Hand-over after the visit to the rice growers' cooperative.

They want a six-row riding rice transplanter that steers itself by satellite. Good drivers are scarce at planting time, and crooked rows cost them yield. A person rides along to load seedlings and can take over.

**Volume:** 100 a year.

**Planting**
- Six rows at 300 mm, the standard spacing.
- Hill spacing selectable from 125 to 190 mm; planting depth from 25 to 45 mm.
- Standard seedling mats, 580 x 280 x 25 mm and 6 kg each: twelve feeding the rows, six more in reserve.
- Rider up to 90 kg.

**Driving**
- 1.5 m/s while planting.
- Within 50 mm of the planned line.
- It must reach the next pass by itself. Turning radius at most 1.7 m at the middle of the rear axle.
- At the row's end the planting gear rises at least 350 mm from its working height.
- It climbs field ramps of 1 in 6, fully loaded, and holds there.

**Conditions**
- A hard pan under as much as 300 mm of mud and water. The middle of the machine must stay clear of it.
- Rain and splashing all day.

**Size and mass**
- At most 3.5 m long, 2.8 m wide with everything folded, and 2.1 m high, for their gates and sheds.
- At most 700 kg empty, for their trailers.

**Safety and supply**
- The rider can switch to hand driving when satellites or electronics fail.
- A stop on the machine and another for someone on the bank must each end all driving.
- 12 V on board, as on their other machines.

**Cost:** works cost below 16,000 euros, and no more than 150,000 euros in tools for the whole machine. They will not pay for volume tooling at this number.

---

**1. What the field asks for**

I take 605 kg empty as the mass budget. Eighteen mats (108 kg) and a rider bring it to about 803 kg, or 7.9 kN. A 1 in 6 ramp then takes 1.3 kN before any drag from mud. Six rows at 300 mm make a pass of 1.8 m, so a plain half circle into the next pass would need a 0.9 m radius.

**2. Wheels between the rows, all four driven**

The rear wheels stand on a 1,200 mm track, midway between rows. They are 900 mm in diameter, with paddles. Rear drive alone would be cheaper. With some 60% of the weight behind and a grip of 0.3 in mud, it pulls 7.9 x 0.6 x 0.3 = 1.4 kN, which the ramp alone nearly uses up. So the front wheels, 648 mm in diameter, are driven too, through shafts inside their kingpins.

The reductions from the propeller shaft are 16.7:1 to the rear and 12:1 to the front. That is the ratio of the wheel radii, so the axles do not fight each other straight ahead. In the tightest turns the front axle goes 1.2 to 1.4 times as far as the rear, and without a centre differential the wheels must slip.

**3. Engine and travel drive**

A bought 8.5 kW petrol twin gives 22 Nm at 3,600 rpm. A V-belt and a hydrostatic unit let the rider creep and reverse without a gearbox.
- Torque at the propeller shaft: 22 x 6 x 0.75 = 99 Nm.
- Pull: 99 x 16.7 / 0.45 = 3.7 kN, against 1.3 kN for the ramp.
- Speed: 600 rpm / 16.7 = 36 rpm at the rear wheels, or 1.7 m/s.

A wet 140 Nm brake on the counter shaft holds 140 x 16.7 / 0.45 = 5.2 kN. A latch keeps its pedal down for parking.

**4. A servo that leaves the steering wheel in place**

Steering by an electric hydraulic valve alone would leave the rider without steering when the electronics fail. Instead a 200 W geared servo turns the steering shaft through 2:1 bevels, giving 57 Nm.

That is too little alone. On firm ground, two front wheels at up to 2 kN each, a grip of 0.7 and a 120 mm offset need 336 Nm at the kingpins. Through the arms (220 and 140 mm) and the 9:1 sector, this is 59 Nm at the column. The 95 kg of front weights that the ramp may call for would add 0.93 kN x 1.54 / 1.05 / 2 = 0.7 kN a wheel and make it 79 Nm. So a hydraulic torque generator of 80 Nm sits in the column and helps servo and rider alike. Full lock is 218 degrees of the wheel, which the servo covers in 218 / 198 = 1.1 s.

The steering arms give 45 degrees at the inner wheel and 35 at the outer. With a 1,050 mm wheelbase and kingpins 840 mm apart, these point to radii of 1.5 and 1.1 m. Clutches for each rear wheel would turn tighter, but they add cost. The machine swings out first and then turns in.

**5. Lifting the planter level**

A single hinged arm would tip the claws as it rises. One upper and two lower links form a parallelogram, 630 mm long in plan. A 50/30 mm cylinder pulls a 130 mm lever on the upper link.
- Its last 84 mm turn the links 38 degrees and raise the hitch 405 mm.
- Planter, mats and links are estimated at 240 kg. They need 2.35 kN x 630 / 127 = 11.7 kN; the cylinder pulls 15 kN at 120 bar.

A sensor on the middle float keeps the height. The planter rolls 8 degrees each way against two springs.

**6. Two claws on each rotary case**

At 1.5 m/s and 125 mm spacing, each row needs 12 hills a second. A single crank arm would run at 720 rpm. A rotary case with two arms runs at 360. Five equal eccentric gears in each case swing the claws, so that in the mud they go back about as fast as the machine goes on. This suits 170 mm best: there the hole is an estimated 16 mm long, and at 125 mm it grows to 31.

Three chain cases carry two rows each. Each has a 20 Nm safety clutch. If all three jam at 170 mm spacing, the take-off sees 3 x 20 / 2 = 30 Nm, below the 40 Nm of the planting clutch, so the small clutches slip first. At 125 mm it would be 41 Nm and at 113 mm 45 Nm, and the planting clutch may slip before them.

Change wheels on one chain set the spacing: 14:28 gives 170 mm, 12:30 gives 212 and 18:24 gives 113. A second chain, never changed, moves the tray 14 mm a pick, so the plug stays 14 x 12 mm at every spacing. Twenty picks cross the 280 mm mat. Three pivot holes in the float brackets plant 25, 35 or 45 mm deep. In one row, 12 mm wide and 10 apart, they would run together, so the middle one stands 14 mm further forward and the guide slot is a double one.

**7. Materials and processes that 100 a year can pay for**

- **Frame:** two 40 x 60 x 3 mm S235 rails with 30 mm square outriggers, sawn, laser-cut and welded in a jig.
- **Bodywork and tray lanes:** thermoformed ABS. Injection tools of this size would use up the tool budget. Forming asks for draft and no undercuts, so the step across the nose is a routed groove.
- **Cases:** sand-cast with 1.5 degrees of draft and 2 mm of stock on machined faces. The front gearcase and planter cases are aluminium. Knuckles and final cases carry the wheels and are ductile iron, as is the rear box.
- **Gears:** hobbed 16MnCr5 spur gears. The travel and feed bevels have coarse stub teeth, cast to size in 42CrMo4, which saves cutting them.
- **Shelves:** moulded PP, since one tool serves all six.
- **Floats:** hollow HDPE.
- **Bought:** engine, hydrostat, differentials, hydraulics, servo, bearings, chains and electronics.

**8. Wiring, stops and hoses**

A converter makes 24 V for the servo from the 12 V battery. The stop button and the radio stop each drop two safety relays, which cut the servo and the ignition; the hydrostat then slows the wheels, but it leaks and can creep on a ramp, where the rider must press the brake. A selector marked "by hand" lets the engine run without laptop or satellites. Bridging the radio stop for this would leave only the stop button, so a third relay, held in through both stops, carries the ignition line by hand. A dead radio then stops the engine, so a spare set rides along.

Leads to the machine, except the antenna's, leave the equipment box through its rear hand hole and pass down through a floor grommet. Planter leads follow the right lower link, with their bends at its pivots. The cylinder's hoses flex at its base pin.

The equipment stands on a 5 mm aluminium plate in a card carton. The carton costs next to nothing and opens at once, but it is not rainproof. The laptop on top is a rainproof field model with sealed plugs: inside, its 45 W would warm a shut box by 45 / (0.4 m² x 6 W/m²K) = 19 degrees.

**Order of assembly**
1. Weld and paint the frame; bolt on the racks.
2. Build the front and rear axles aside; hang them on the rails with the propeller shaft.
3. Fit the steering gear, tie rods, engine, belt, radiator and tank.
4. Fit battery, valve, lift links and hitch.
5. Build the planter: toolbar, feed box, chain cases, floats, rotary cases, arms, then the tray. Hitch it.
6. Fit pedal, floor, bumper, steps, equipment box, rear bonnet, cowl, rear cover and seat.
7. Add the servo stand, bonnet, steering wheel, handrails, shelves and crossbar with its antenna.

**Service**
- Two screws free the bonnet, which draws off forward.
- A coupling tube slides 70 mm aside to reach the change wheels.
- A screwed hatch opens to battery and fuses.

**Check against the brief**

| Target | Verdict |
|---|---|
| Six rows at 300 mm | Met |
| Spacing 125 to 190 mm | Met with change wheels, in steps: the 14:28 pair is fitted and gives 170; 13:29, 15:27, 16:26 and 17:25 come with the machine and give 189, 153, 138 and 125 |
| Depth 25 to 45 mm | Met in three steps: 25, 35 and 45 |
| Mats and rider | Room for all 18 mats: 12 on the tray and 6 on the shelves, whose own rims stand 584 mm apart. An end stop on a shelf would leave only 562, so there is none. Rider's load to be tested |
| 1.5 m/s | Travel met, 1.7; clean planting at that speed to be tested |
| 50 mm from the line | To be tested |
| Radius 1.7 m | Met by geometry: 1.1 to 1.5. Not shown in mud, where the slip between the axles can widen the turn: to be measured, and if it exceeds 1.7 the rear wheels need their own clutches |
| Reaches the next pass itself | To be tested; steering and lift are automatic, but the rider sets the speed. Needs a swing-out and headland room |
| Lift 350 mm | Met where the floats ride 160 mm above the pan: 405. Missed in the deepest mud: 255 if they ride at 300 and plant 25 deep, which lifts the planter another 10. The cylinder's lever must lean further back on the upper link until the hitch rises 350 + 140 + 10 = 500; the cardan shaft has to be worked out with it, as its joints would bend 63 degrees instead of 47, and the floats then come down only to about 70 above the pan |
| Ramp 1 in 6 | Pull and brake met; balance with a full raised planter to be tested. Before anyone rides it up, the load left on the front wheels must be worked out and made good with weights on the front cradle; 700 - 605 leaves 95 kg for them |
| Clear of 300 mm of mud | Met in the middle: 405, and 373 at the hitch in its working position. Knuckles (237) wade and final cases (about 300) touch it, behind seals |
| Rain | Missed: the carton is not rainproof. A sealed plastic box with cable glands must replace the card. Its walls and the ways of the leads have to be laid out anew, as 13 leads leave through the rear hand hole in one bundle and 4 through the side one, too close for a gland each. The heat of the units in the box has to be tested |
| Length, width, height | Met: 3.0, 2.54 over the folded markers, 1.85 m |
| 700 kg | Estimated 605 without the front weights; to be weighed with them |
| Hand driving | Met in the circuit, to be tested; lifting and planting still need the controller board. As the radio stop acts by hand too, the engine also needs a live radio, hence the spare set |
| Two stops | Met in the circuit, to be tested: each stop cuts the ignition, in automatic driving and by hand. Neither applies the brake, so standstill on a ramp is not shown: if the machine creeps there, it needs a spring-applied brake that both stops set |
| 12 V | Met |
| Cost | Not costed. Formed skins, sand castings, cast bevels and bought units serve it, but works cost and tools must still be added up against 16,000 and 150,000 euros |

Other trade-offs: the 12 mm bite and the side feed are fixed, and single rows cannot be switched off.

To the growers: the model that follows does not have the higher lift, the sealed box or the front weights yet. We cannot release it until these are made, the balance on ramps is settled, the costs are worked out and the tests named in the table are passed.

design.py (build123d, millimetres) builds the pieces and their assembly, and ends with product, the parts list, where each made piece names the folder of its shop programs. Part 1 of 8:

FILE: design.py
"""Six-row riding rice transplanter with satellite steering. y runs rearward from the front axle, +x is the driver's left, z = 0 is the hard pan."""
import contextlib
import functools
import itertools
import math

from build123d import *


PX, PY, PZ = Vector(1, 0, 0), Vector(0, 1, 0), Vector(0, 0, 1)


def sin(angle):
    return math.sin(math.radians(angle))


def cos(angle):
    return math.cos(math.radians(angle))


def polar(r, angle, x=0, y=0):
    return (x + r * cos(angle), y + r * sin(angle))


def circle_of(count, r, start=0, x=0, y=0):
    return [polar(r, start + 360 * k / count, x, y) for k in range(count)]


def grid(xs, ys):
    return [(x, y) for x in xs for y in ys]


def beside(centre, points):
    return [(centre[0] + u, centre[1] + v) for u, v in points]


def both(size):
    return (-size, size)


def mirrored(points):
    """A whole outline from its +x half."""
    return [*points, *[(-p[0], *p[1:]) for p in points[::-1] if p[0]]]


def at(x=0, y=0, z=0, axis=PZ, along=None):
    """A place: the piece's z along axis, its x along "along"."""
    return Plane((x, y, z), x_dir=along or (PY if abs(axis.X) > 0.9 else PX), z_dir=axis).location


SIDES = (-1, 1)  # the driver's right, the driver's left
ADD, CUT, KEEP = Mode.ADD, Mode.SUBTRACT, Mode.INTERSECT
CENTRE = [(0, 0)]
PITCH = {3: 0.5, 4: 0.7, 5: 0.8, 6: 1, 8: 1.25, 10: 1.5, 12: 1.75, 16: 2}  # ISO metric coarse
CLEAR = {3: 3.4, 4: 4.5, 5: 5.5, 6: 6.6, 8: 9, 10: 11, 12: 13.5}  # ISO 273 medium
HEXAGON = {4: (7, 2.8, 5), 5: (8, 3.5, 6.2), 6: (10, 4, 7), 8: (13, 5.3, 9.2), 10: (16, 6.4, 11.4), 12: (18, 7.5, 14.4), 16: (24, 10, 18.8)}  # across flats, head, lock nut
BEARINGS = {6004: (20, 42, 12), 6204: (20, 47, 14), "NJ204": (20, 47, 14), 6206: (30, 62, 16)}
CIRCLIPS = {15: (14.3, 1, 18.3), 20: (19, 1.2, 23.4), 70: (67, 2.5, 80)}  # DIN 471: groove, thickness, outside at the mean width
NEEDLES = {"HK1015": (10, 14, 15), "HK1210": (12, 16, 10), "HK1812": (18, 24, 12)}
KEYS = {12: (4, 4, 2.5), 15: (5, 5, 3), 20: (6, 6, 3.5), 25: (8, 7, 4), 30: (8, 7, 4)}  # DIN 6885: width, height, depth in the shaft
LEAD_IN = 0.5  # chamfer on turned edges
TIGHT, SLIP, SEAT = 0.05, 0.05, 0.012  # on the shaft: a press fit, a running fit, the seat of a bearing or keyed hub
STOCK, DRAFT, CAST_WALL = 2, 1.5, 6  # sand castings
PIN, DOWEL, DOWEL_LONG = 8, 6, 20  # spring pins through hubs; the two dowels that locate the halves of each case
# Screws in tapped holes go in with thread locker, and the faces of the cases with liquid gasket.

# ---- Bodywork
DECK, DECK_WALL, SKIN = 764, 4, 3  # top of the deck, its wall, the wall of the hood
DECK_SEAM, DECK_REAR, DECK_HALF = -250, 560, 468
KIT_Z = DECK + 8  # top of the plates that the steering kit stands on
BUMPER_FOOT, BUMPER_LEDGE, BUMPER_NOSE = 612, 703, -590
BUMPER_SLOTS, BUMPER_RIBS, NOSE_VENT = (-150, 0, 150), (640, 655, 670), (14, 74, 751, 759)
BAY = [(150, -470, 60), (234, -330, 60), (234, -20, 12), (262, 5, 12), (262, 75, 12), (234, 100, 12), (234, 190, 60)]  # the opening under the hood
BUMPER_BOLTS, FLOOR_BOLTS = grid(both(350), (-490, -290)), grid(both(350), [-210])
STEP_BOLTS = (-430, -350, 350, 430)
HOOD_SEAM, HOOD_TOP, HOOD_WIDEST = 1020, 1162, 40
HOOD = [  # height, half width, front, rear, fullness of the nose
    (730, 265, -541, 230, 3.8), (810, 262, -538, 227, 3.8), (882, 259, -520, 224, 3.4), (898, 257, -515, 223.5, 3.35), (915, 254, -510, 223, 3.3), (945, 249, -500, 222, 3.3), (972, 241, -490, 221, 3.3),
    (998, 230, -479, 220, 3.3), (1022, 221, -465, 219, 3.4), (1046, 215, -441, 218, 3.5), (1068, 212, -404, 217, 3.6), (1087, 209, -358, 216, 3.7), (1104, 206, -304, 215, 3.8),
    (1120, 203, -244, 214, 3.9), (1134, 200, -184, 213, 4), (1148, 195, -119, 212, 4), (1162, 188, -52, 211, 4), (1170, 183, -13, 210, 4)]
LOUVRE_X, LOUVRE_SAW = 253, (80, 8)
HOOD_SCREW_Z, HOOD_SCREWS, SEAM = 790, grid(both(13), [0]), 0.15  # a trimmed edge stands this far off its neighbour
CREASE, CREASE_R, CREASE_DEEP = {9: 76, 10: 84, 11: 93, 12: 103, 13: 114, 14: 126, 15: 138, 16: 150}, 4, 1.2  # its x in rows of the hood; a routed groove
BROW, BROW_R = range(-125, 126, 25), 8  # the step across the nose under the lamps is a routed groove, as an undercut would lock on the tool
LOUVRES = [(826 + 14 * k, -215 + 18 * k) for k in range(5)]  # height and front end of each
LAMP_AT, LAMP_TURN, LAMP_RISE = (124, -440, 995), 36, 30
LAMP = [(-104, -96, 10), (-40, -62, 58), (10, 33, 118), (112, 66, 56), (146, 128, 26), (-30, -10, 56)]  # the teardrop, seen square on
LAMP_DEPTH, LAMP_GAP, LAMP_WALL, LAMP_HOLE, LAMP_RIM = (-90, 30), 0.1, 4.2, 103, (8, 1.5)
BEAM_AT, BEAM_TURN, BEAM_RISE, BEAM_D = (120, -455, 972), 22, 8, 96  # the round lamp in it
FILLER_Y, FILLER_Z, FILLER_TILT, FILLER_D, FILLER_HOLE = -185, 1135, 13, 122, 84
DASH_TOP, DASH_SCREWS = 1243, [(-150, 150)]
COVER_FOOT, COVER_TOP, COVER_HALF, COVER_REAR, COVER_WALL = 762, 969, 775, 1190, 5
SEAT_X, SEAT_STUD = both(90), 45
HATCH, HATCH_LAP, HATCH_T, COVER_DRAFT = (236, 170), 24, 4, 10  # half width and height of the opening to battery and fuses
HATCH_SCREWS, INSERT = grid(both(HATCH[0] + HATCH_LAP / 2), (30, 145)), (8, 11, 7)
STEP_TUBE, STEP_Z, STEP_PLATE = (32, 3, 60), 714, 20
BEARER_TUBE, BEARER_X = (28, 2), 490  # under the inner edge of the tread
STEP = [(474, -16, 10), (615, -16, 50), (762, 190, 60), (762, 561, 60), (474, 561, 10)]
STEP_FRAME = [(325, 0, 0), (605, 0, 0), (745, 196, 0), (745, 545, 0), (325, 545, 0)]
STEP_SCREWS = [(520, 0), (745, 270), (745, 440)]
LOOP_TUBE, LOOP_AT = (16, 1.5, 30), (745, 355, 698)
STEP_LOOP = [(0, -115, 0), (0, -115, -45), (65, -115, -190), (65, 115, -190), (0, 115, -45), (0, 115, 0)]

# ---- Racks, rails and markers
RACK_X, RACK_FRONT, RACK_REAR, RACK_TOP = 560, -390, -110, 1516
RACK_TUBE, RACK_KNEE = (28, 2, 50), (745.8, 740)
RACK_FEET = [(299, RACK_FRONT, 592), (295, RACK_REAR, 690)]
RACK = [RACK_FEET[0], (425, RACK_FRONT, 592), (RACK_X, RACK_FRONT, 712), (RACK_X, RACK_FRONT, RACK_TOP), (RACK_X, RACK_REAR, RACK_TOP), (RACK_X, RACK_REAR, 885), (842, RACK_REAR, 690), RACK_FEET[1]]
RACK_MID = (RACK_FRONT + RACK_REAR) / 2
FOOT, FOOT_HOLES = (86, 40, 5), grid(both(31), [0])
SHELF_Z = [1035 + 182 * k for k in range(3)]
SHELF_WIDE, SHELF_LONG, SHELF_WALL, SHELF_UP, SHELF_DOWN, SHELF_BOLT_Z = 322, 590, 3, 28, 26, 15  # 584 clear between the rims, for a mat of 580
HANDRAIL_TUBE, HANDRAIL_Y, HANDRAIL_X, CROSS_RAIL_Z = (32, 2, 50), (880, 1130), 932, 1466
HANDRAIL = [(835, HANDRAIL_Y[0], 765), (835, HANDRAIL_Y[0], 850), (918, HANDRAIL_Y[0], 1529), (HANDRAIL_X, HANDRAIL_Y[1], 1529), (HANDRAIL_X, HANDRAIL_Y[1], 925), (835, HANDRAIL_Y[1], 860), (835, HANDRAIL_Y[1], 765)]
EYE, EYE_T, EYE_REACH, DISC_T, ROD_D = 26, 5, 24, 1, 8  # friction pivots: the lock nut sets the disc spring's thrust
PIVOT_FOLD, PIVOT_Z, PIVOT_SCREWS = ([(-32, 0), (0, 0), (0, 47)], 5, 4), 32, grid([-21], both(8))
STOP_R, SWING, MARKER_SWING = 14, 20, 80  # a pin in an arc slot ends a lever's swing
PEDAL_X, PEDAL_PIVOT, PEDAL_HEAD, PEDAL_T, PEDAL_SWING = -326, (335, 700), (345, 872), 8, 27  # it swings between two stops on an outrigger
PEDAL_PAD, PAD_BOLTS, PEDAL_ARM = ([(0, -34), (0, 0), (70, 0)], 5, 4), grid(both(12), [-22]), (323, 651, 666, 636)  # the arm's front edge; the heights of the brake's cable, the spring, and the cable that unloads the hydrostat
CABLE_STOP_Y = 248
PROXIMITY, PEDAL_SENSOR = (12, 1, 60), (258.5, 690)  # inductive switches M12 x 1; one sees the toe of the pressed pedal
LATCH_AT, LATCH_REACH, LATCH_TURN = (PEDAL_X - EYE_T / 2, 408), 74.8, 28.3  # swung over, the parking latch stands square against the pressed pedal
PEDAL_SPRING = (10, 1.4, PEDAL_ARM[0] - CABLE_STOP_Y)
SIGHT_LEAN, SIGHT_LONG, SIGHT_TIP, SIGHT_SOCKET, TIP_BORE = 4, 420, 185, 30, 8.3
LEVER_AT, LEVER_WIRE, GRIP_BORE, LEVER_ARM = (180, 146), (14, 0, 22), 14.1, 34  # the arm works the push-pull cable
LEVER_ROD = [(0, 0, 0), (22, 0, 0), (78, 0, 76), (132, 0, 76)]
SIDE_MARKER_LONG = 150

# ---- Crossbar
CROSSBAR, PROFILE, HANGER = 1900, 40, 30  # 40 and 30 series profiles with 8 mm slots
CROSSBAR_Z = RACK_TOP + RACK_TUBE[0] / 2 + PROFILE / 2
HANGERS = {"Long hanger": (862, 86), "Short hanger": (910, 52)}  # x and length
T_PLATE, T_SCREWS = (90, 92, 4), [(-30, 0), (30, 0), (0, -35), (0, -62)]  # joins a long hanger to the front of the crossbar
SENSOR_PLATE, ANTENNA_X, MAST_X, POST_HIGH = (-78, 148, 50, 10), 16, 118, 70
CLAMP = (30, 50)  # flat bar
MAST_D, MAST_HIGH, ARM_D, ARM_Z, ARM_X, ARM_OFFSET = 18, 272, 12, 222, (78, 330), 18

# ---- Frame
RAIL, RAIL_X, RAIL_Z, RAIL_Y = (40, 60, 3), 270, 700, (-505, 1090)
TUBE, TUBE_Z = (30, 30, 2), 745
OUTRIGGER_Y, OUTRIGGER_HALF, FRONT_OUTRIGGER_Y, FRONT_HALF, STUB_Y = (0, 270, 545), 455, -490, 366, (-290, -210)
FLOOR_TUBE_Y, FLOOR_STUB_Y, RAIL_SLEEVE = LATCH_AT[1], (-105, 130), (16, 2.5)  # the floor spans 110 at most; bolts clamp the rails through sleeves
CROSS_TUBE_Y, HOOP_Y = (620, 900), (680, 980)  # the cross tubes take 7 kN from the lift
SILL_X, SILL_Y = 835, (660, 1180)
HOOP_Z, HOOP_X, HOOP_BEND = COVER_TOP - COVER_WALL - TUBE[0] / 2, 725, 60  # a rear wheel slides off its axle inside the legs
HOOP = mirrored([(SILL_X - TUBE[0] / 2, 0, TUBE_Z), (HOOP_X, 0, TUBE_Z), (HOOP_X, 0, HOOP_Z)])
CRADLE_Y, CRADLE_Z = (-490, -250), 580
CRADLE = ([(-RAIL_X - 24, 725), (-RAIL_X - 24, CRADLE_Z - 14), (RAIL_X + 24, CRADLE_Z - 14), (RAIL_X + 24, 725)], 4, 4)
GUARD = [(200, 470, 30), (290, 515, 30), (370, 590, 10), (370, 625, 10)]
FRONT_HANGER_BOLTS, REAR_HANGER_BOLTS = grid((-45, 45), [RAIL_Z]), grid((945, 1055), [RAIL_Z])
RAIL_BOLTS = FRONT_HANGER_BOLTS + REAR_HANGER_BOLTS + beside((RACK_REAR, RACK_FEET[1][2]), FOOT_HOLES)
BELT_SLOT, TAIL_PIPE = 10, (-168, -368)  # the engine slides this far each way, to fit and tension its belt
FLOOR_GLANDS = [(-360, 205), (370, 170)]

# ---- Drive line. Cases lie across the machine: their plans are in (y, z)
FRONT_TRACK, REAR_TRACK, WHEELBASE, FRONT_R, REAR_R = 1080, 1200, 1050, 324, 450
AXLE_Z, KINGPIN_X = 540, 420
SHAFT, AXLE, AXLE_TUBE, REAR_TUBE_WALL = 20, 30, (50, 5), 10
JOURNAL, AXLE_JOURNAL = SHAFT + SEAT, AXLE + SEAT
FIRST, SECOND, FINAL = (2, 17, 68), (2.5, 17, 68), (2.5, 18, 100)  # module, pinion, wheel
MITRE, CROWN, HYDROSTAT_RATIO = (4, 16, 16), (4, 12, 36), 1.5
FINAL_SLANT, INPUT_SLANT = -70, 75


def centres(pair):
    return pair[0] * (pair[1] + pair[2]) / 2


def meshed(phase, teeth, mate, line, near=-90):
    """The angle of a mate's tooth, from a gear's tooth and their line of centres."""
    return (line + 180 + 180 / mate + (line - phase) * teeth / mate - near) % (360 / mate) + near


REAR_Y, PROP_Z = polar(-centres(FINAL), FINAL_SLANT, WHEELBASE, REAR_R)
COUNTER_SLANT = math.degrees(math.asin((PROP_Z - AXLE_Z) / centres(SECOND)))
COUNTER = polar(centres(SECOND), COUNTER_SLANT)
INPUT = polar(centres(FIRST), INPUT_SLANT, *COUNTER)
COUNTER_TURN = meshed(-90, SECOND[2], SECOND[1], COUNTER_SLANT)
CASE_JOINT, CASE_FACE, CASE_FLOOR, SPOT, LUG = 72, 95, 8, 9, 10  # from the middle: joint, outer pads; floor, flange under a bolt, bolt from the cavity
GEARCASE = [(0, 0, 97), (COUNTER[0] + 44, 10, 40), (COUNTER[0] + 44, 88, 40), (*INPUT, 30)]
OIL_PLUGS, SUCTION = [(-28, -76), (-45, 70)], (22, 1.5)  # drain with the pump's suction, and filler. The gearcase holds 3 l of oil; the other cases are packed with grease
REAR_BOX = [(x, y, 50) for x, y in ((-30, -30), (30, -30), (30, 30), (-30, 30))]
FINAL_CASE, FINAL_X, FINAL_HALF, FINAL_ROOM = [(0, 0, 44), (centres(FINAL), 0, 134)], 505, 44, 18
FINAL_NOSE, FINAL_SEAT = 76, 52  # the outer half reaches to the hub, and holds its bearing close to the wheel
KNUCKLE, KNUCKLE_JOINT, KNUCKLE_DEPTH, KNUCKLE_NOSE, NECK = [(0, 0, 80)], 50, 104, 100, 140
FLANGE_BOLTS, BRAKE_BOLTS, HYDROSTAT_BOLTS = circle_of(4, 45, 45), [(-12, 44), (12, -44)], [(-75, -25), (20, -78)]
FLANGE_DOWEL, FLANGE_DOWEL_R = 10, 41  # a pair takes the 880 Nm that would turn a final case on its tube
BRAKE_LONG, BRAKE_KEY = 60, (-128, 36)
CARRIER, CARRIER_BORE, CARRIER_FLANGE, ROLL_JOURNAL, ROLL_GROOVE = 76, 76, (56, 66), 70, 4.5
PINION_SEAT = BEARINGS[6204][1:]  # rollers next to the gear, where 99 Nm put 8 kN; a sealed ball bearing outside
MITRE_BACK, PINION_BACK, HUB_PIN, SEAT_IN = 50, 92, 9, 73  # from the apex; the pin from a hub's end; a differential's bearings from its middle
PINION_SHAFT, COUPLING_PIN = (-26, 107), 92
FRONT_PAD, REAR_PAD = MITRE_BACK + CARRIER_FLANGE[0], PINION_BACK + CARRIER - CARRIER_FLANGE[1]
PROP_Y = (COUNTER[0] + MITRE_BACK + CARRIER, REAR_Y - PINION_BACK - CARRIER)
HALF_SHAFT_IN, FINAL_KEY = 66, (-1, 32)
HALF_SHAFT_KEY, DIFFERENTIAL_KEY, COUNTER_KEY, AXLE_KEY, PINION_KEY = (81, 25), (-52, 32), (61.5, 22), (54, 36), 32  # middle and length. Keys of the drive line stand in pairs
HEAD, HEAD_Z, HEAD_OUT = (100, 100, 4), AXLE_Z - 4, 42
SLEEVE_D, KINGPIN_PLAY, SLEEVE_Z = 56, 0.2, (FRONT_R + PINION_BACK, AXLE_Z - MITRE_BACK)  # pressing the bush in takes up half the play
HUB, HUB_D, WHEEL_KEY, WHEEL_PIN_Z, WHEEL_PIN, SPIDER = (-18, 62), 60, (12, 56), 51, 10, 12  # the keys take 500 Nm at a rear wheel; the pin only keeps it on
FRONT_RIM, REAR_RIM = (283, 25, 2.5), (398, 32, 2.5)  # a hoop of tube: its radius, the diameter and the wall
LOWER_PIVOT, FEED_BOX = (1090, 470), (1820, 480)
CRANK, PULLEY_X, PULLEY_D, BELT = (-340, 671), 214, 96, (10, 8)
BELT_IDLER, BELT_IDLER_D, IDLER_SLEEVE = (-65, 743), 80, 50  # steadies the top run, and keeps it 16 under the outrigger
NEUTRAL_SENSOR = (32, 80)  # on the hydrostat: its face from the shaft, and along it
ENGINE_FOOT, ENGINE_TOP = CRADLE_Z - 10, 925
ENGINE_BOLTS, RADIATOR_BOLTS, TANK_BOLTS, PUMP_BOLTS = grid(both(110), (-420, -280)), grid([-211], (-312, -272)), grid(both(150), (-310, -255)), grid((-332, -248), [800])
RADIATOR_REAR, RADIATOR_STAY, TANK_FOOT = -19, (-211, 785), ENGINE_TOP + 15
HEAD_FRONT, SHIELD_SCREWS = -390, grid(both(90), [915])
HEAT_SHIELD = ([(-478, 805), (-478, 878), (-456, 900), (HEAD_FRONT, 900), (HEAD_FRONT, ENGINE_TOP + 1)], 2, 2)  # between the silencer and the bonnet, lamps and tank

# ---- Steering
COLUMN_Y, COLUMN_Z, LEAN = -162, 470, 18
COLUMN = at(0, COLUMN_Y, COLUMN_Z, Vector(0, sin(LEAN), cos(LEAN)))
SECTOR, SERVO_BEVELS, LOCK = (2, 17, 153), (2.5, 16, 32), 218  # the wheel's turn to full lock, 45 degrees at the inner kingpin
SECTOR_TURN, SECTOR_T, LOCK_STOP = meshed(0, *SECTOR[1:], -90, 90), 15, (20, 110)  # the stop's diameter, and its distance from the sector's pivot
BASE, PITMAN_Z, ARM_T, BALL_DROP = (20, 30), -11.8, 8, 17
PITMAN_BALL, KNUCKLE_BALL, ARM_BOLTS = (20, 220), (70, -140), grid([0], both(48))  # 45 degrees at the inner wheel and 35 at the outer
GENERATOR, GENERATOR_BOLTS = (520, 600), grid(both(30), both(30))
COLUMN_CLIP = GENERATOR[0] - 4  # the pinion hangs on a circlip over its upper bearing
CAGE = ([(-42, 600), (64, 600), (64, 700), (-42, 700)], 4, 4)
COLUMN_TOP, WHEEL_Z, WHEEL_D, WHEEL_DISH, COLUMN_KEY = 835, 845, 365, 99, 25
SERVO_Z = 1090
SERVO_ALONG = (SERVO_Z - COLUMN_Z) / cos(LEAN)
SERVO_Y = COLUMN_Y + SERVO_ALONG * sin(LEAN)
SERVO_X, STUB_END, COUPLING_X, SERVO_BOLTS, SERVO_SHAFT = 314, 92, (262, 302), circle_of(4, 20, 45), 12
STAND_LEGS, STAND_Y, STAND_TOP = (338, 415), 90, 1190
STAND_FOLD = ([(450, 15 - STAND_Y), (SERVO_X - 4, 15 - STAND_Y), (SERVO_X - 4, 36 - SERVO_Y)][::-1], 4, 4)
ENCODER_BOLTS, STRAP_BOLT = grid([0], both(26)), (56, 0)
STRAP = ([(STRAP_BOLT[0] - 8, 0), (74, 0), (74, 158), (-9, 158)], 2, 2)

# ---- Lift. Plates are drawn in (y, z)
UPPER_PIVOT, LINK, LEVER, RAM_BASE = (1030, 760), (630, -70), (130, 92), (610, 790)  # the links' run and drop; the lever's length and angle
UPPER_END, LOWER_END = beside(LINK, [UPPER_PIVOT, LOWER_PIVOT])
RAM_EYE = polar(*LEVER, *UPPER_PIVOT)
RAM_LENGTH, RAM_CLOSED, RAM_STROKE = math.dist(RAM_BASE, RAM_EYE), 343, 125
FORK, FORK_T, LEVER_GAP, LIFT_PIN = 46, 8, 20, 16  # half the gap of portal and hitch, their plate, half the gap of the upper link
ROLL, ROLL_BOSS, SPRING_AT, SPRING_D = 8, (1701.2, 1742), (1670, 640), 36
ROLL_BUSH, LIFT_BUSH, PIN_THREAD = (ROLL_JOURNAL, 75, 20), (LIFT_PIN, 18, 25), (12, 21)  # wrapped bushes ISO 3547, two in each eye, greased between them
YOKE, CROSS_D = 37, 10  # from the cross to a shaft's end; the cross's journals
CLUTCH_D, CLUTCH_Z, CLUTCH_BOLTS, FLANGE_YOKE = 110, (CARRIER, 101, 127), circle_of(4, 31, 45), 40  # along its shaft: its start, the end of the coil, its flange
CLUTCH_STAY = ([(39, 0), (CLUTCH_D / 2 + 18, 0), (CLUTCH_D / 2 + 18, 72)], 3, 3)
CARDAN = [Vector(0, REAR_Y + PINION_BACK + CLUTCH_Z[2] + FLANGE_YOKE, PROP_Z), Vector(0, FEED_BOX[0] - MITRE_BACK - PINION_SHAFT[1] - YOKE, FEED_BOX[1])]

ROWS, ROW_PITCH, MUD = 6, 300, 160  # the soles of the floats; the claws go 35 below them
ROW_X = [ROW_PITCH * (k - (ROWS - 1) / 2) for k in range(ROWS)]
CASE_X = (-2 * ROW_PITCH, 0, 2 * ROW_PITCH)
TOOLBAR, TOOLBAR_AT, TOOLBAR_HALF = (60, 60, 2.5), (1790, 330), 900
FEED_PAD, FEED_JOINT, FEED_PLATE, FEED_CASE = MITRE_BACK + CARRIER - CARRIER_FLANGE[1], 58, 15, [(0, 0, 42)]
FEED_LUGS, FEED_DOWELS, GUARD_MOUNTS = circle_of(3, 52, 0), [polar(52, angle) for angle in both(60)], [polar(44, angle) for angle in (-30, -90)]
CHAIN_PITCH, CHAIN_X, SPROCKETS, CASE_TEETH, CHAIN_SIZE = 9.525, -80, (14, 28), 15, (8.3, 13.5)  # 06B; 14:28 gives 170 between hills, and change wheels from 12:30 to 18:24 give 212 to 113 on the same chain
TRAY_CHAIN_X, SCREW_PLATE_X = 93, 104  # a second 14:28 pair, which is never changed, turns the tray's screw from the cross shaft: one turn a pick
CHAIN_HOOD = (mirrored([(51, 235), (51, 160), (29, -30)]), 2, 27)
GUARD_X, GUARD_PLATE, GUARD_DEEP, GUARD_R = -MITRE_BACK - 12, 4, 30, (41, 62)  # the feed chain's guard, which has room for every pair
ROTOR_AXIS, CHAIN_RUN, CHAIN_SLANT = (2280, 317), 347.5, 8
CROSS_SHAFT = polar(-CHAIN_RUN, CHAIN_SLANT, *ROTOR_AXIS)
CHAIN_CASE = [(0, 0, 34), (CHAIN_RUN, 0, 34)]
CHAIN_ROOM, CHAIN_HALF, CHAIN_BOSS, CHAIN_BOSS_D, CLUTCH_ROOM = 18, 26, 60, (72, 54), 34
CASE_MOUNTS, MOUNT_HOLE, CASE_DOWELS = [(-70, 10), (-70, 70)], 8.1, [(0, 44), (CHAIN_RUN, -44)]
CASE_SCREWS, FLOAT_PINS = [(50, 44), (270, 44), (190, -44), (CHAIN_RUN + 44, 0)], [(262, -44), (70, -44)]
CROSS_HALF, CROSS_PIN, TUBE_SLIDE = 165, 150, 70  # a coupling tube slides aside to let the change wheels off
ROTOR_GEAR, ROTOR_Z = (2, 23), (62, 74, 94, 102, 118)  # from a chain case's middle: the tub's floor, its room, the lid, its face, its bosses
THROW, ROTOR_BACKLASH, ARM_PITCH, ROTOR_TURN = 3.3, 0.13, 34, 45  # the gears' eccentricity swings a claw 32 degrees about its mean pitch: 32 at the mat, 64 in the mud
SUN_TURN = -50  # with the sun's throw here the claw goes back through the mud as fast as the machine goes on: the hole is 16 long at 170 between hills, 31 at 125
SUN_SEAT, SUN_FLAT, SUN_SCREW_Z, SUN_FOOT, PLANET_D = 30, 14.2, 47, 36, 12
ROTOR_SLEEVE = (SHAFT + 0.1, 24, CHAIN_ROOM + BEARINGS[6004][2])  # the end bolt clamps the lid's hub through it to bearing and chain wheel
ROTOR_KEY_Z = ROTOR_Z[2] + 11
IDLER_R = math.hypot(ROTOR_GEAR[0] * ROTOR_GEAR[1], 2 * THROW)
ARM_R = 2 * IDLER_R
ROTOR_PLAN, ROTOR_LUGS, GEAR_Z = [(-ARM_R, 0, 30.5), (ARM_R, 0, 30.5)], grid(both(68), both(37.5)), (76, 90)
ARM_HUB, ARM_Z0, ARM_FLOOR, ARM_Z1, ARM_LID, CLAW_Z = 119, 130, 139, 162, 6, ROW_PITCH / 2
ARM_FLATS, ARM_WALL, ARM_NOSE = 9, 5.5, 66  # across the two flats that hold an arm on its planet
ARM_ROOM = [(0, 0, 22), (0, -33, 6), (21, -22, 8), (36, 4, 6), (35.5, 32, 6), (2, 32, 6)]
ARM_PLAN = [*ARM_ROOM[:-1], (-18, 32, 6)]
CLAW_TIP, CLAW_T, CLAW_BEVEL, CLAW_SCREWS, CLAW_SET = (134, 43.5), 3, (12, 0.3), (47, 59), 2  # slots set each claw to a gauge in its notch
ROD_Y, PUSH_ROD, ROD_END, ROD_STROKE, SPRING_SEAT = 28, (6, 9.5, 108), 5, 20, -23  # the rod: diameter, from and to between its shoulders
COLLAR_T, PUSHER_T = 4, 6
CAM, CAM_TIMING, CAM_SLEEVE, CAM_FLAT, CAM_SCREW_Z = (10, 19), (86, 20, -110), 18, 8.3, 112  # from the rotor's radius: the cam's edge, the start and the end of its rise
FORK_PIVOT, FORK_NOSE, FORK_KNEE, FORK_ELBOW, FORK_TIP_Y, ARM_SCREW = (21, -22), 3, (0, -33), (24, 8), 20.8, (-27, 12)
TRAY_FOOT, TRAY_SLOPE, TRAY_SHIFT, TRAY_STROKE, TRAY_LEAD = (2093, 332), 55, -55, 280, 14  # 20 picks a stroke, each as wide as the claw; the tray turns back midway between two
LANE_S, LANE_T, LANE_RIBS, RIB_HIGH = (59, 1170), 3, (24, 120), 2
LANE = mirrored([*[(x + dx, RIB_HIGH * (abs(dx) < 4)) for x in LANE_RIBS for dx in (-7, -2.5, 2.5, 7)], (147, 0), (149.5, 34)][::-1])[::-1]  # 288 clear, for the standard 280 x 580 mat
CHANNEL, RAIL_S = (30, 30, 5), (80, 520, 850, 1140)
ROLLER_S, ROLLER_W, ROLLER_D, MAT_BELT, BELT_X = (190, 440), -24, 40, (8, 60), both(70)
TRAY_HALF, SIDE_T, WIRE_W, WIRE_S = ROWS * ROW_PITCH / 2, 4, 50, (110, 620)
MAT_WIRE, MAT_WIRE_SIZE = mirrored([(60, WIRE_S[1] + 20, 0), (60, WIRE_S[0] - 50, 0)]), (5, 0, 20)
CAP_SCREWS, STRUT_T, STRUT_S = both(100), 25, sum(ROLLER_S) / 2
FEED_CLUTCH, JOURNAL_HALF, JOURNAL_PIN = (25, 32, 20), 50, 32  # drawn-cup roller clutch HF2520
STAY_X, STAY_T, STAY_HOLE, PLUG_SCREWS, SHOE_T = 516, 6, 68, circle_of(3, 43, 20), 20
SHOE_HALF = CHANNEL[0] / 2 - CHANNEL[2] - 0.3
SHOE_S, SHOE_HOLES = ((RAIL_S[0] - SHOE_HALF, 1), (RAIL_S[2] + SHOE_HALF, -1)), (40, 56)
ROD_SPRING, ROLL_SPRING = (12, 1.4, PUSH_ROD[1] - COLLAR_T - SPRING_SEAT), (SPRING_D, 6, STAY_X - FORK - FORK_T)  # outside, wire, fitted length
SHUTTLE_X, NUT_LONG, SCREW_COLLAR = 300, 40, 20
BALANCE_AT, BALANCE_WIRE = (875, -62), (34, 4)  # two springs from the hitch to the tray's sides, which outweigh its shift and that of two thirds of the mats
SLIDE_PLATE, SLIDE_HALF, NOTCH = ([(13, 25), (13, -2), (57, -2)], 2, 2), 1105, 20  # the claws reach to 27, and so bite 12 off the mat
SLIDE_RAIL, SLIDE_RAIL_S = (20, 30, 2), 46  # carries the plate past its notches
TRIP_LONG, TRIP_REST, TRIP_SWING, TRIP_PIN, TRIP_HOOK = 78, 31.5, 32, (10, 66), 14  # at each end of the stroke a finger on the screw sweeps the lever's pin, and feeds the mats 12
FINGER_D, FINGER, FINGER_FLAT = 12, (-6, 76), 14  # screwed in or out, it sets the step
FINGER_X = [SHUTTLE_X + v for v in both((TRAY_STROKE + NUT_LONG + SCREW_COLLAR) / 2)]
FINGER_TURN = (8 - 360 * (TRAY_STROKE / 2 - TRAY_SHIFT) / TRAY_LEAD) % 360  # it is halfway through its push as the tray turns back
PARK_SENSOR = polar(62, 250, *FEED_BOX)  # a finger passes it as the claws leave the mat; let go then, they stop clear of mat and mud
TRIP_ENDS = [Vector(0, ROLLER_S[0] + TRIP_LONG * sin(TRIP_REST), ROLLER_W - TRIP_LONG * cos(TRIP_REST)), Vector(0, RAIL_S[0], -LANE_T - CHANNEL[1] - 3.4)]  # its spring is hooked in the pin and under the lowest rail
TRIP_SPRING = (7, 0.8, round((TRIP_ENDS[1] - TRIP_ENDS[0]).length - TRIP_PIN[0] / 2, 1))
FLOAT_THICK, FLOAT_SWING, DEPTH_STEP, FLOAT_SCREWS = 30, (-6, 10), (14, 10), grid([0], (2060, 2180))  # three staggered holes for the pivot plant 25, 35 or 45 deep
FLOAT_BOW, FLOAT_EDGE = (1830, 20, 200), 13  # where the sole turns up, by what angle, and its radius: the nose stands 80 high
FLOAT_BUSH = (12, 20, 2, 5.4)  # journal, flange, and their heights: the bolt clamps the case through it, and the cheek turns on it
FLOAT_POCKET = (34, 15)  # each screw passes a moulded tube that joins both walls and keeps the water out
SENSOR_AT, SENSOR_SCREWS, FEELER = (2070, 216), grid(both(18), [8]), (160, 3, 17)  # the feeler's length, half width and height over the sensor's foot
FLOAT_PLAN = [(70, 1610, 50), (170, 1690, 50), (170, 1850, 25), (52, 1850, 15), (52, 2340, 30)]
GUARD_TUBE, GUARD_LOOP = (22, 1.5, 45), [(0, 0, 0), (225, 0, 0), (225, 470, 0), (60, 470, 0)]
MARKER_X, MARKER_WIRE, MARKER_ROD = 870, (ROD_D, 0, 20), [(0, 0, 0), (60, 0, 0), (805, 175, 475), (842, 255, 475)]  # up, outward, forward

SIDE_TRAY, SIDE_TRAY_AT, SIDE_TRAY_Z = (165, 326, 5), (167.5, 760), TUBE_Z + TUBE[0] / 2
BATTERY, BATTERY_POSTS, STRAP_HOLES = (129, 197, 150), [(40, 50), (40, -40)], grid([0], both(114))
BATTERY_STOPS = grid(both(BATTERY[0] / 2 + 3.6), both(60))  # screw heads that keep it sideways
BATTERY_STRAP = (mirrored([(124, 0), (BATTERY[1] / 2 + 2, 0), (BATTERY[1] / 2 + 2, BATTERY[2])])[::-1], 2, 2)
CARTON, CARTON_TOP, CARD = (-544, -315, -180, 150), 990, 3
HAND_HOLE_Z, KIT_PLATE, CARTON_SPACER = 915, 5, 30
UNITS = {"Receiver": ((100, 110, 40), (-480, -100)), "Converter": ((70, 90, 32), (-495, 80)), "Relay": ((30, 30, 35), (-425, 90)), "Driver": ((58, 65, 27), (-360, 90)), "Radio stop": ((70, 24, 30), (-495, -5)),
         "Second relay": ((30, 30, 35), (-390, 0)), "Hand relay": ((30, 30, 35), (-442, 35)), "Valve": ((80, 110, 70), (-165, 740)), "Fuse box": ((50, 40, 35), (-112, 632)), "Main relay": ((30, 30, 35), (-215, 850)), "Start relay": ((30, 30, 35), (-150, 850))}  # size and place
KIT_UNITS, TRAY_UNITS = list(UNITS)[:7], list(UNITS)[7:]
BOARD, BOARD_AT, BOARD_HOLES, STANDOFF = (70, 136, 1.6), (-365, -102), grid(both(31), both(64)), 10
BOARD_PLUGS = {"supply": (-16, 40), "valve": (14, 40), "stop": (26, 14), "encoder": (26, -14), "bus": (14, -40), "host": (-16, -40), "clutch": (14, 58), "switches": (13, -60), "rotor": (-16, -60), "monitor": (-26, -29)}
LAPTOP, LAPTOP_AT = (280, 205, 30, 225), (-403, -172)  # width, depth, base, screen
STOP_AT, KEY_AT, PANEL_HOLE = (-330, 740), (-72, 90), 22
SELECTORS = [(-400, 740), (-470, 740)]  # at the driver's right hand: raise, hold, lower, plant; and automatic or by hand
LEVER_CABLE, GLAND_D = (166, LEVER_AT[1] - LEVER_ARM), 40


ACROSS_X, ACROSS_Y = Plane.YZ, Plane((0, 0, 0), x_dir=PX, z_dir=-PY)  # points are (y, z) and (x, z); depth runs along +x and -y


def outline(points):
    """A sketch through corners (x, y) or (x, y, radius)."""
    with BuildSketch() as sketch:
        Polygon(*[p[:2] for p in points], align=None)
        for x, y, r in [p for p in points if len(p) > 2]:
            fillet(sketch.vertices().sort_by_distance((x, y, 0))[0], r)
    return sketch.sketch


def oblong(x0, x1, y0, y1, r=0):
    return outline([(*p, r) if r else p for p in ((x0, y0), (x1, y0), (x1, y1), (x0, y1))])


def wrapped(circles, grow=0):
    """A sketch wrapped anticlockwise round circles (x, y, r), as a belt is; a negative r presses in from outside."""
    circles = [(x, y, r + grow) for x, y, r in circles]
    turns = [math.degrees(math.atan2(v - y, u - x) - math.acos((r - q) / math.hypot(u - x, v - y))) for (x, y, r), (u, v, q) in zip(circles, circles[1:] + circles[:1])]
    with BuildSketch() as sketch:
        with BuildLine():
            for k, (x, y, r) in enumerate(circles):
                come, go, (u, v, q) = turns[k - 1], turns[k], circles[(k + 1) % len(circles)]
                swept = (go - come) % 360 if r > 0 else -((come - go) % 360)
                ThreePointArc(polar(r, come, x, y), polar(r, come + swept / 2, x, y), polar(r, go, x, y))
                Line(polar(r, go, x, y), polar(q, go, u, v))
        make_face()
    return sketch.sketch


def slab(sketch, z0, z1, draft=0, plane=Plane.XY, mode=ADD):
    """Extrudes a sketch from z0 to z1, narrowing by the draft."""
    for face in sketch.faces():
        way = plane.z_dir * math.copysign(1, z1 - z0)
        face = plane.offset(z0) * face
        extrude(face if face.normal_at().dot(way) > 0 else -face, amount=abs(z1 - z0), taper=draft, mode=mode)


def block(x0, x1, y0, y1, z0, z1, mode=ADD):
    with Locations(((x0 + x1) / 2, (y0 + y1) / 2, (z0 + z1) / 2)):
        Box(abs(x1 - x0), abs(y1 - y0), abs(z1 - z0), mode=mode)


def boss(d, z0, z1, points=CENTRE, plane=Plane.XY, draft=0, mode=ADD):
    """Round bosses from z0 to z1, narrowing by the draft."""
    high = abs(z1 - z0)
    with Locations(*[plane.location * at(x, y, z0, PZ * math.copysign(1, z1 - z0)) for x, y in points]):
        if draft:
            Cone(d / 2, d / 2 - high * math.tan(math.radians(draft)), high, align=(Align.CENTER, Align.CENTER, Align.MIN), mode=mode)
        else:
            Cylinder(d / 2, high, align=(Align.CENTER, Align.CENTER, Align.MIN), mode=mode)


def bore(d, z0, z1, points=CENTRE, plane=Plane.XY):
    boss(d, z0, z1, points, plane, mode=CUT)


def through(d, points=CENTRE, plane=Plane.XY):
    bore(d, -3000, 3000, points, plane)


def tapped(d, z0, z1, points=CENTRE, plane=Plane.XY):
    """Blind threads from z0 to z1, drilled two pitches deeper."""
    bore(d, z0, z1, points, plane)
    bore(round(d - PITCH[d] + 0.001, 1), z0, z1 + math.copysign(2 * PITCH[d], z1 - z0), points, plane)


def pin_holes(*heights, d=PIN):
    through(d, [(0, z) for z in heights], ACROSS_X)


def faced(z0, z1):
    """Mills a casting to its height."""
    block(-2000, 2000, -2000, 2000, z0, z1, KEEP)


def turned(z0, steps, bores=(), edge=LEAD_IN, mode=ADD):
    """Revolves steps and bores (diameter, up to z), both from z0, with a lead-in on each outward edge."""
    def side(rows):
        return [(d / 2, z) for (d, top), low in zip(rows, [z0, *[r[1] for r in rows]]) for z in (low, top)]
    corners = side(steps) + (side(bores)[::-1] or [(0, steps[-1][1]), (0, z0)])
    points = []
    for a, p, b in zip(corners[-1:] + corners, corners, corners[1:] + corners[:1]):
        back, on = Vector(a) - Vector(p), Vector(b) - Vector(p)
        broken = edge and p[0] and on.cross(back).Z > 0 and min(back.length, on.length) > 2.5 * edge
        points += [(q.X, q.Y) for q in (Vector(p) + back.normalized() * edge, Vector(p) + on.normalized() * edge)] if broken else [p]
    revolve((Plane.XZ * outline(points)).faces(), Axis.Z, mode=mode)


def key_seat(d, z, length, side=1):
    """The seat of a parallel key in a shaft, on that side along x."""
    width, _, depth = KEYS[d]
    with BuildSketch() as seat:
        with Locations((0, z)):
            SlotOverall(length, width, rotation=90)
    slab(seat.sketch, side * (d / 2 - depth), side * (d / 2 + 1), plane=ACROSS_X, mode=CUT)


def keyway(d, z0=-500, z1=500, side=1):
    width, height, depth = KEYS[d]
    block(0, side * (d / 2 - depth + height + 0.3), -width / 2, width / 2, z0, z1, CUT)


def key_seats(d, z, length):
    for side in SIDES:
        key_seat(d, z, length, side)


def keyways(d, z0=-500, z1=500):
    for side in SIDES:
        keyway(d, z0, z1, side)


def box_tube(size, length):
    width, height, wall = size
    with BuildSketch() as section:
        RectangleRounded(width, height, 2 * wall)
        RectangleRounded(width - 2 * wall, height - 2 * wall, wall, mode=CUT)
    slab(section.sketch, 0, length)


def round_tube(d, wall, z0, z1):
    turned(z0, [(d, z1)], [(d - 2 * wall, z1)], edge=0)


def bent(points, size):
    """Sweeps tube or rod (diameter, wall, bend radius) through corners."""
    d, wall, radius = size
    with BuildLine() as path:
        FilletPolyline(*points, radius=radius)
    with BuildSketch(Plane(points[0], z_dir=Vector(points[1]) - Vector(points[0]))) as section:
        Circle(d / 2)
        if wall:
            Circle(d / 2 - wall, mode=CUT)
    sweep(section.sketch.faces(), path=path.wire())


def strip(points, thick, radius):
    """The section of sheet along corners (x, z), with its metal on the left of the way and that inner radius."""
    ways = [(Vector(b) - Vector(a)).normalized() for a, b in zip(points, points[1:])]
    near, far = [], []
    for p, a, b in zip(points, ways[:1] + ways, ways + ways[-1:]):
        q, turn = Vector(p) + PZ.cross(a + b) * (thick / (1 + a.dot(b))), a.cross(b).Z
        near.append((*p, radius + thick * (turn > 0)) if radius and abs(turn) > 0.01 else p)
        far.append((q.X, q.Y, radius + thick * (turn < 0)) if radius and abs(turn) > 0.01 else (q.X, q.Y))
    return outline(near + far[::-1])


def folded(fold, y0, y1):
    slab(strip(*fold), -y0, -y1, plane=ACROSS_Y)


def pan(plan, z0, z1, draft, edge, wall=0):
    """A drafted solid with a rounded top edge; with a wall, the room inside it."""
    with BuildPart() as solid:
        with BuildSketch() as base:
            add(plan)
            if wall:
                offset(amount=-wall / cos(draft))
        slab(base.sketch, z0, z1 - wall, draft)
        fillet(solid.faces().sort_by(Axis.Z)[-1].edges(), edge - wall)
    return solid.part


def half_tooth(module, teeth, r, backlash):
    """Half the angle of a 20 degree involute tooth at radius r."""
    pitch = module * teeth / 2
    involute = lambda a: math.degrees(math.tan(a) - a)
    return 90 / teeth - math.degrees(backlash / 2 / pitch) + involute(math.radians(20)) - involute(math.acos(min(pitch * cos(20) / r, 1)))


def toothed(flank, teeth, phase):
    """The wire of all teeth from one flank: (radius, half angle) at its root, start, middle and tip."""
    up, down = [polar(r, -h) for r, h in flank], [polar(r, h) for r, h in flank[::-1]]
    with BuildLine(mode=Mode.PRIVATE) as tooth:
        if flank[1][0] > flank[0][0]:
            Line(*up[:2])
            Line(*down[2:])
        ThreePointArc(*up[1:])
        ThreePointArc(up[3], (flank[3][0], 0), down[0])
        ThreePointArc(*down[:3])
        ThreePointArc(down[3], polar(flank[0][0], 180 / teeth), polar(flank[0][0], 360 / teeth - flank[0][1]))
    edges = Wire(tooth.edges()).order_edges()
    return Wire([edge.rotate(Axis.Z, phase + 360 * k / teeth) for k in range(teeth) for edge in edges])


def backlash(module):
    return 0.06 * module


def spur(module, teeth, play=None):
    pitch = module * teeth / 2
    root, tip = pitch - 1.25 * module, pitch + module
    start = max(root, pitch * cos(20))
    return toothed([(r, half_tooth(module, teeth, r, play or backlash(module))) for r in (root, start, 0.6 * start + 0.4 * tip, tip)], teeth, 0)


def eccentric_mate(turn):
    """The angle of an eccentric gear's throw from the line of centres, when that of its equal mate is turn."""
    contact = turn
    for _ in range(12):
        contact = turn + math.degrees(math.asin(2 * THROW * sin(contact) / IDLER_R))
    return turn - 2 * contact


def bevel(module, teeth, mate, z0, z1):
    """Straight bevel stub teeth with their apex at the origin and a flank on +x, so that a pair meshes with its x axes on each other."""
    cone, length = math.degrees(math.atan2(teeth, mate)), module * math.hypot(teeth, mate) / 2
    virtual = teeth / cos(cone)
    pitch = module * virtual / 2
    root, tip = pitch - 1.1 * module, pitch + 0.8 * module
    start = max(root, pitch * cos(20))
    flank = [(math.tan(math.radians(cone) + math.atan2(r - pitch, length)), half_tooth(module, virtual, r, 2 * backlash(module)) / cos(cone)) for r in (root, start, 0.6 * start + 0.4 * tip, tip)]
    loft([Face(toothed([(slope * z, h) for slope, h in flank], teeth, 90 / teeth)).moved(at(z=z)) for z in (z0, z1)], ruled=True)


def hood_point(k, t, inset):
    """A point of row k of the hood, moved in square to the skin."""
    def spot(row, t):
        z, half, front, rear, full = HOOD[min(max(row, 0), len(HOOD) - 1)]
        reach, power = (HOOD_WIDEST - front, full) if sin(t) < 0 else (rear - HOOD_WIDEST, 5)
        r = (abs(cos(t)) ** power + abs(sin(t)) ** power) ** (-1 / power)
        return Vector(half * r * cos(t), HOOD_WIDEST + reach * r * sin(t), z)
    normal = (spot(k, t + 1) - spot(k, t - 1)).cross(spot(k + 1, t) - spot(k - 1, t)).normalized()
    level = Vector(normal.X, normal.Y)
    return spot(k, t) - level * (inset / level.length ** 2)


def hood_section(k, inset):
    points = [hood_point(k, t, inset) for t in range(0, 360, 9)]
    return Wire([Edge.make_spline(points, periodic=True, parameters=list(range(len(points) + 1)))])


def groove_path(spots, radius):
    """The middle of a groove through (row, x) of the hood's front, which fades out at both ends."""
    points = []
    for n, (k, x) in enumerate(spots):
        _, half, _, _, full = HOOD[k]
        t = math.degrees(math.atan2(-(1 - abs(x / half) ** full) ** (1 / full), x / half))
        points.append(hood_point(k, t, (CREASE_DEEP if 0 < n < len(spots) - 1 else -1) - radius))
    return Edge.make_spline(points)


def crease_path(side):
    """From a lamp to the dash."""
    return groove_path([(k, side * x) for k, x in CREASE.items()], CREASE_R)


def brow_path():
    return groove_path([(2, x) for x in BROW], BROW_R)


@functools.cache
def hood(inset=0):
    """The whole hood as a solid, without its two creases."""
    sections = [hood_section(k, inset) for k in range(len(HOOD))]
    return Solid.make_loft(sections[:3], ruled=True).fuse(Solid.make_loft(sections[2:]))


def lamp_plane(side):
    normal = Vector(side * sin(LAMP_TURN) * cos(LAMP_RISE), -cos(LAMP_TURN) * cos(LAMP_RISE), sin(LAMP_RISE))
    return Plane((side * LAMP_AT[0], *LAMP_AT[1:]), x_dir=(cos(LAMP_TURN), side * sin(LAMP_TURN), 0), z_dir=normal)


def lamp_place(side):
    return lamp_plane(side).location * Rot(0, 0, 42 * side)


def teardrop(side, grow=0):
    with BuildSketch() as sketch:
        add(wrapped([(side * x, y, r) for x, y, r in LAMP[::side]], grow))
    return sketch.sketch


def bumper_body(wall=0):
    half, flare = 424, DECK_HALF + 2
    def plan(step):
        return outline(mirrored([(0, BUMPER_NOSE + step, 3000 - step), (half - step, BUMPER_NOSE + 22 + step, 120 - step), (half - step, -345, 150 + step), (flare - step / 3, -215, 60), (flare - step / 3, -100, 40)]))
    return pan(plan(0), BUMPER_FOOT - 20, BUMPER_LEDGE, 3, 9, wall) + pan(plan(16), BUMPER_LEDGE - 15, DECK, 5, 12, wall)

def floor_body(wall=0):
    return pan(outline(mirrored([(DECK_HALF - 24, DECK_SEAM - 60, 30), (DECK_HALF + 3, DECK_SEAM + 40, 150), (DECK_HALF + 3, DECK_REAR + 80, 30)])), DECK - 50, DECK, 5, 12, wall)


def cover_body(wall=0):
    return pan(oblong(-COVER_HALF - 8, COVER_HALF + 8, DECK_REAR, COVER_REAR + 200, 110), COVER_FOOT - 20, COVER_TOP, COVER_DRAFT, 35, wall)


def heel_plane():
    """The front of the rear cover, from its foot upward."""
    return Plane((0, DECK_REAR + 22 * sin(COVER_DRAFT) / cos(COVER_DRAFT), DECK), x_dir=PX, z_dir=(0, -cos(COVER_DRAFT), sin(COVER_DRAFT)))


def dash_body(wall=0):
    return pan(oblong(-152, 152, -44, 160, 55), HOOD_TOP - 15, DASH_TOP, 12, 24, wall)


def on_hood(out):
    """Where the bonnet's foot is screwed: a place on its outer face, looking out."""
    (z0, half0, front0, *_), (z1, half1, front1, *_) = HOOD[:2]
    share, lean = (HOOD_SCREW_Z - z0) / (z1 - z0), math.degrees(math.atan2(half0 - half1, z1 - z0))
    x, y = (out.X * (half0 + (half1 - half0) * share), HOOD_WIDEST) if out.X else (0, front0 + (front1 - front0) * share)
    return at(x, y, HOOD_SCREW_Z, out * cos(lean) + PZ * sin(lean), PZ.cross(out))


def beam_place(side):
    return at(side * BEAM_AT[0], *BEAM_AT[1:], Vector(side * sin(BEAM_TURN) * cos(BEAM_RISE), -cos(BEAM_TURN) * cos(BEAM_RISE), sin(BEAM_RISE)), Vector(cos(BEAM_TURN), side * sin(BEAM_TURN)))


def handed(points, side):
    return [(side * p[0], *p[1:]) for p in points]


def slotted_profile(size):
    """A face of a slotted aluminium profile, turned round its four sides."""
    h, deep = size / 2, size / 4 + 1
    side = [(h, -h), (h, -4), (h - 2.5, -4), (h - 2.5, -size / 4), (h - 4, -size / 4), (h - deep, -3), (h - deep, 3), (h - 4, size / 4), (h - 2.5, size / 4), (h - 2.5, 4), (h, 4)]
    return [(round(x * cos(a) - y * sin(a), 2), round(x * sin(a) + y * cos(a), 2)) for a in range(0, 360, 90) for x, y in side]


def flipped(plan):
    """The same plan, seen from its cover."""
    return [(u, -v, *rest) for u, v, *rest in plan[::-1]]


def plan_of(circles, grow=0):
    if len(circles) > 1:
        return wrapped(circles, grow)
    with BuildSketch() as disc:
        with Locations(circles[0][:2]):
            Circle(circles[0][2] + grow)
    return disc.sketch


def lugs_of(circles, count, start=0.5):
    """Bolts at even steps round a case."""
    if len(circles) == 1:
        return circle_of(count, circles[0][2] + LUG, 360 * start / count)
    rim = Wire(wrapped(circles, LUG).edges())
    return [(round(p.X), round(p.Y)) for p in rim.positions([(k + start) / count for k in range(count)])]


def cast_case(plan, depth, lugs, pads=(), lug_depth=28):
    """A tub with bolt lugs; pads (sketch, depth) thicken its wall."""
    slab(plan_of(plan, CAST_WALL + 1), STOCK, -depth, DRAFT)
    boss(2 * LUG + 2, STOCK, -lug_depth, lugs, draft=DRAFT)
    for pad, deep in pads:
        slab(pad, STOCK, -deep, DRAFT)
    slab(plan_of(plan), STOCK, CASE_FLOOR - depth, DRAFT, mode=CUT)


def cast_cover(plan, lugs):
    slab(plan_of(plan, CAST_WALL + 1), STOCK, -SPOT - 1, DRAFT)
    boss(2 * LUG + 2, STOCK, -SPOT - 1, lugs, draft=DRAFT)


def cover_holes(lugs):
    through(CLEAR[8], lugs)
    bore(16, -SPOT, -SPOT - 2, lugs)


def flange_holes(face, points=FLANGE_BOLTS):
    """For an axle flange on a case's outer pad."""
    tapped(8, face, face + 17, points)
    bore(FLANGE_DOWEL, face, face + 11, grid([0], both(FLANGE_DOWEL_R)))


def side_pad(u, v, side, inner):
    """The raw pad of a pinion carrier, which faces u."""
    return oblong(*sorted((inner, u + side * (STOCK + 3.5))), v - 58, v + 58, 6)


def carrier_seat(u, v, z, side, reach):
    face = Plane((u, v, z), x_dir=PY, z_dir=PX * side)
    block(u, u + side * 20, v - 70, v + 70, z - 80, 10, CUT)
    bore(CARRIER_BORE, 1, -reach, plane=face)
    tapped(8, 0, -17, FLANGE_BOLTS, face)


def spur_teeth(module, teeth, z0, z1, throw=0, play=None):
    """Leaves the teeth of a blank standing; their centre lies throw along x."""
    slab(Face(Wire.make_circle(module * (teeth + 4) / 2), [spur(module, teeth, play)]), z0, z1, plane=Plane((throw, 0, 0)), mode=CUT)


def tip(module, teeth):
    return module * (teeth + 2) - 0.02


def radial(z, angle, x=0):
    """A plane that looks out from the axis at x."""
    return Plane((x, 0, z), x_dir=PZ, z_dir=polar(1, angle))


def turned_hole(d, z, angle):
    through(d, plane=radial(z, angle))


def on_tray(s, w, *rest):
    """(y, z) of a place s up the tray and w above its floor."""
    return (TRAY_FOOT[0] - s * cos(TRAY_SLOPE) + w * sin(TRAY_SLOPE), TRAY_FOOT[1] + s * sin(TRAY_SLOPE) + w * cos(TRAY_SLOPE), *rest)


def on_case(u, v):
    """(y, z) of a place on a chain case."""
    return polar(v, CHAIN_SLANT + 90, *polar(u, CHAIN_SLANT, *CROSS_SHAFT))


def by_hand(plan, hand):
    """A plan for the arms on the -x side (1), or its mirror image (-1)."""
    return plan if hand > 0 else flipped(plan)


def sprocket_root(teeth):
    return CHAIN_PITCH / 2 / sin(180 / teeth) - 3.2


def toolbar_hole():
    slab(oblong(*[TOOLBAR_AT[0] + v for v in both(TOOLBAR[0] / 2 + 0.2)], *[TOOLBAR_AT[1] + v for v in both(TOOLBAR[0] / 2 + 0.2)], 4), -20, 20, mode=CUT)


def ears_of(name):
    size, spot = UNITS[name]
    return beside(spot, grid([0], both(size[1] / 2 + 6)))


# ---- Standard parts
@functools.cache
def make_screw(kind, d, length):
    with BuildPart() as screw:
        boss(d, 0, -length)
        if kind == "ISO4017":
            with BuildSketch():
                RegularPolygon(HEXAGON[d][0] / 2, 6, major_radius=False)
            extrude(amount=HEXAGON[d][1])
        else:
            across, high = {"ISO4762": (1.5 * d + (d < 12), d), "ISO7380": (1.75 * d, 0.55 * d), "ISO10642": (2.24 * d, 0), "TAPPING": (1.95 * d, 0.72 * d)}[kind]
            if high:
                boss(across, 0, high, draft=0 if kind == "ISO4762" else 25)
            else:
                boss(across, 0, -0.62 * d, draft=45)
            with BuildSketch(Plane.XY.offset(high)):
                RegularPolygon(0.33 * d, 6, major_radius=False)
            extrude(amount=-0.4 * d, mode=CUT)
    return screw.part


@functools.cache
def make_set_screw(d, length):
    with BuildPart() as screw:
        boss(d, 0, -length)
        with BuildSketch():
            RegularPolygon(d / 4, 6, major_radius=False)
        extrude(amount=-0.4 * d, mode=CUT)
    return screw.part


@functools.cache
def make_nut(d, thin=False):
    with BuildPart() as nut:
        with BuildSketch():
            RegularPolygon(HEXAGON[d][0] / 2, 6, major_radius=False)
            Circle(d / 2, mode=CUT)
        extrude(amount=d / 2 if thin else HEXAGON[d][2])
    return nut.part


@functools.cache
def make_ring(inside, outside, width):
    """Bearing rings, bushes, seals, washers and spacers."""
    with BuildPart() as ring:
        turned(0, [(outside, width)], [(inside, width)], edge=0)
    return ring.part


@functools.cache
def make_spring_pin(d, length):
    with BuildPart() as pin:
        round_tube(d, d / 5, -length / 2, length / 2)
    return pin.part


@functools.cache
def make_key(d, length):
    width, height, _ = KEYS[d]
    with BuildPart() as key:
        with BuildSketch():
            SlotOverall(length, width)
        extrude(amount=height)
        chamfer(key.faces().sort_by(Axis.Z)[0].edges() + key.faces().sort_by(Axis.Z)[-1].edges(), 0.3 if width > 4 else 0.2)
    return key.part
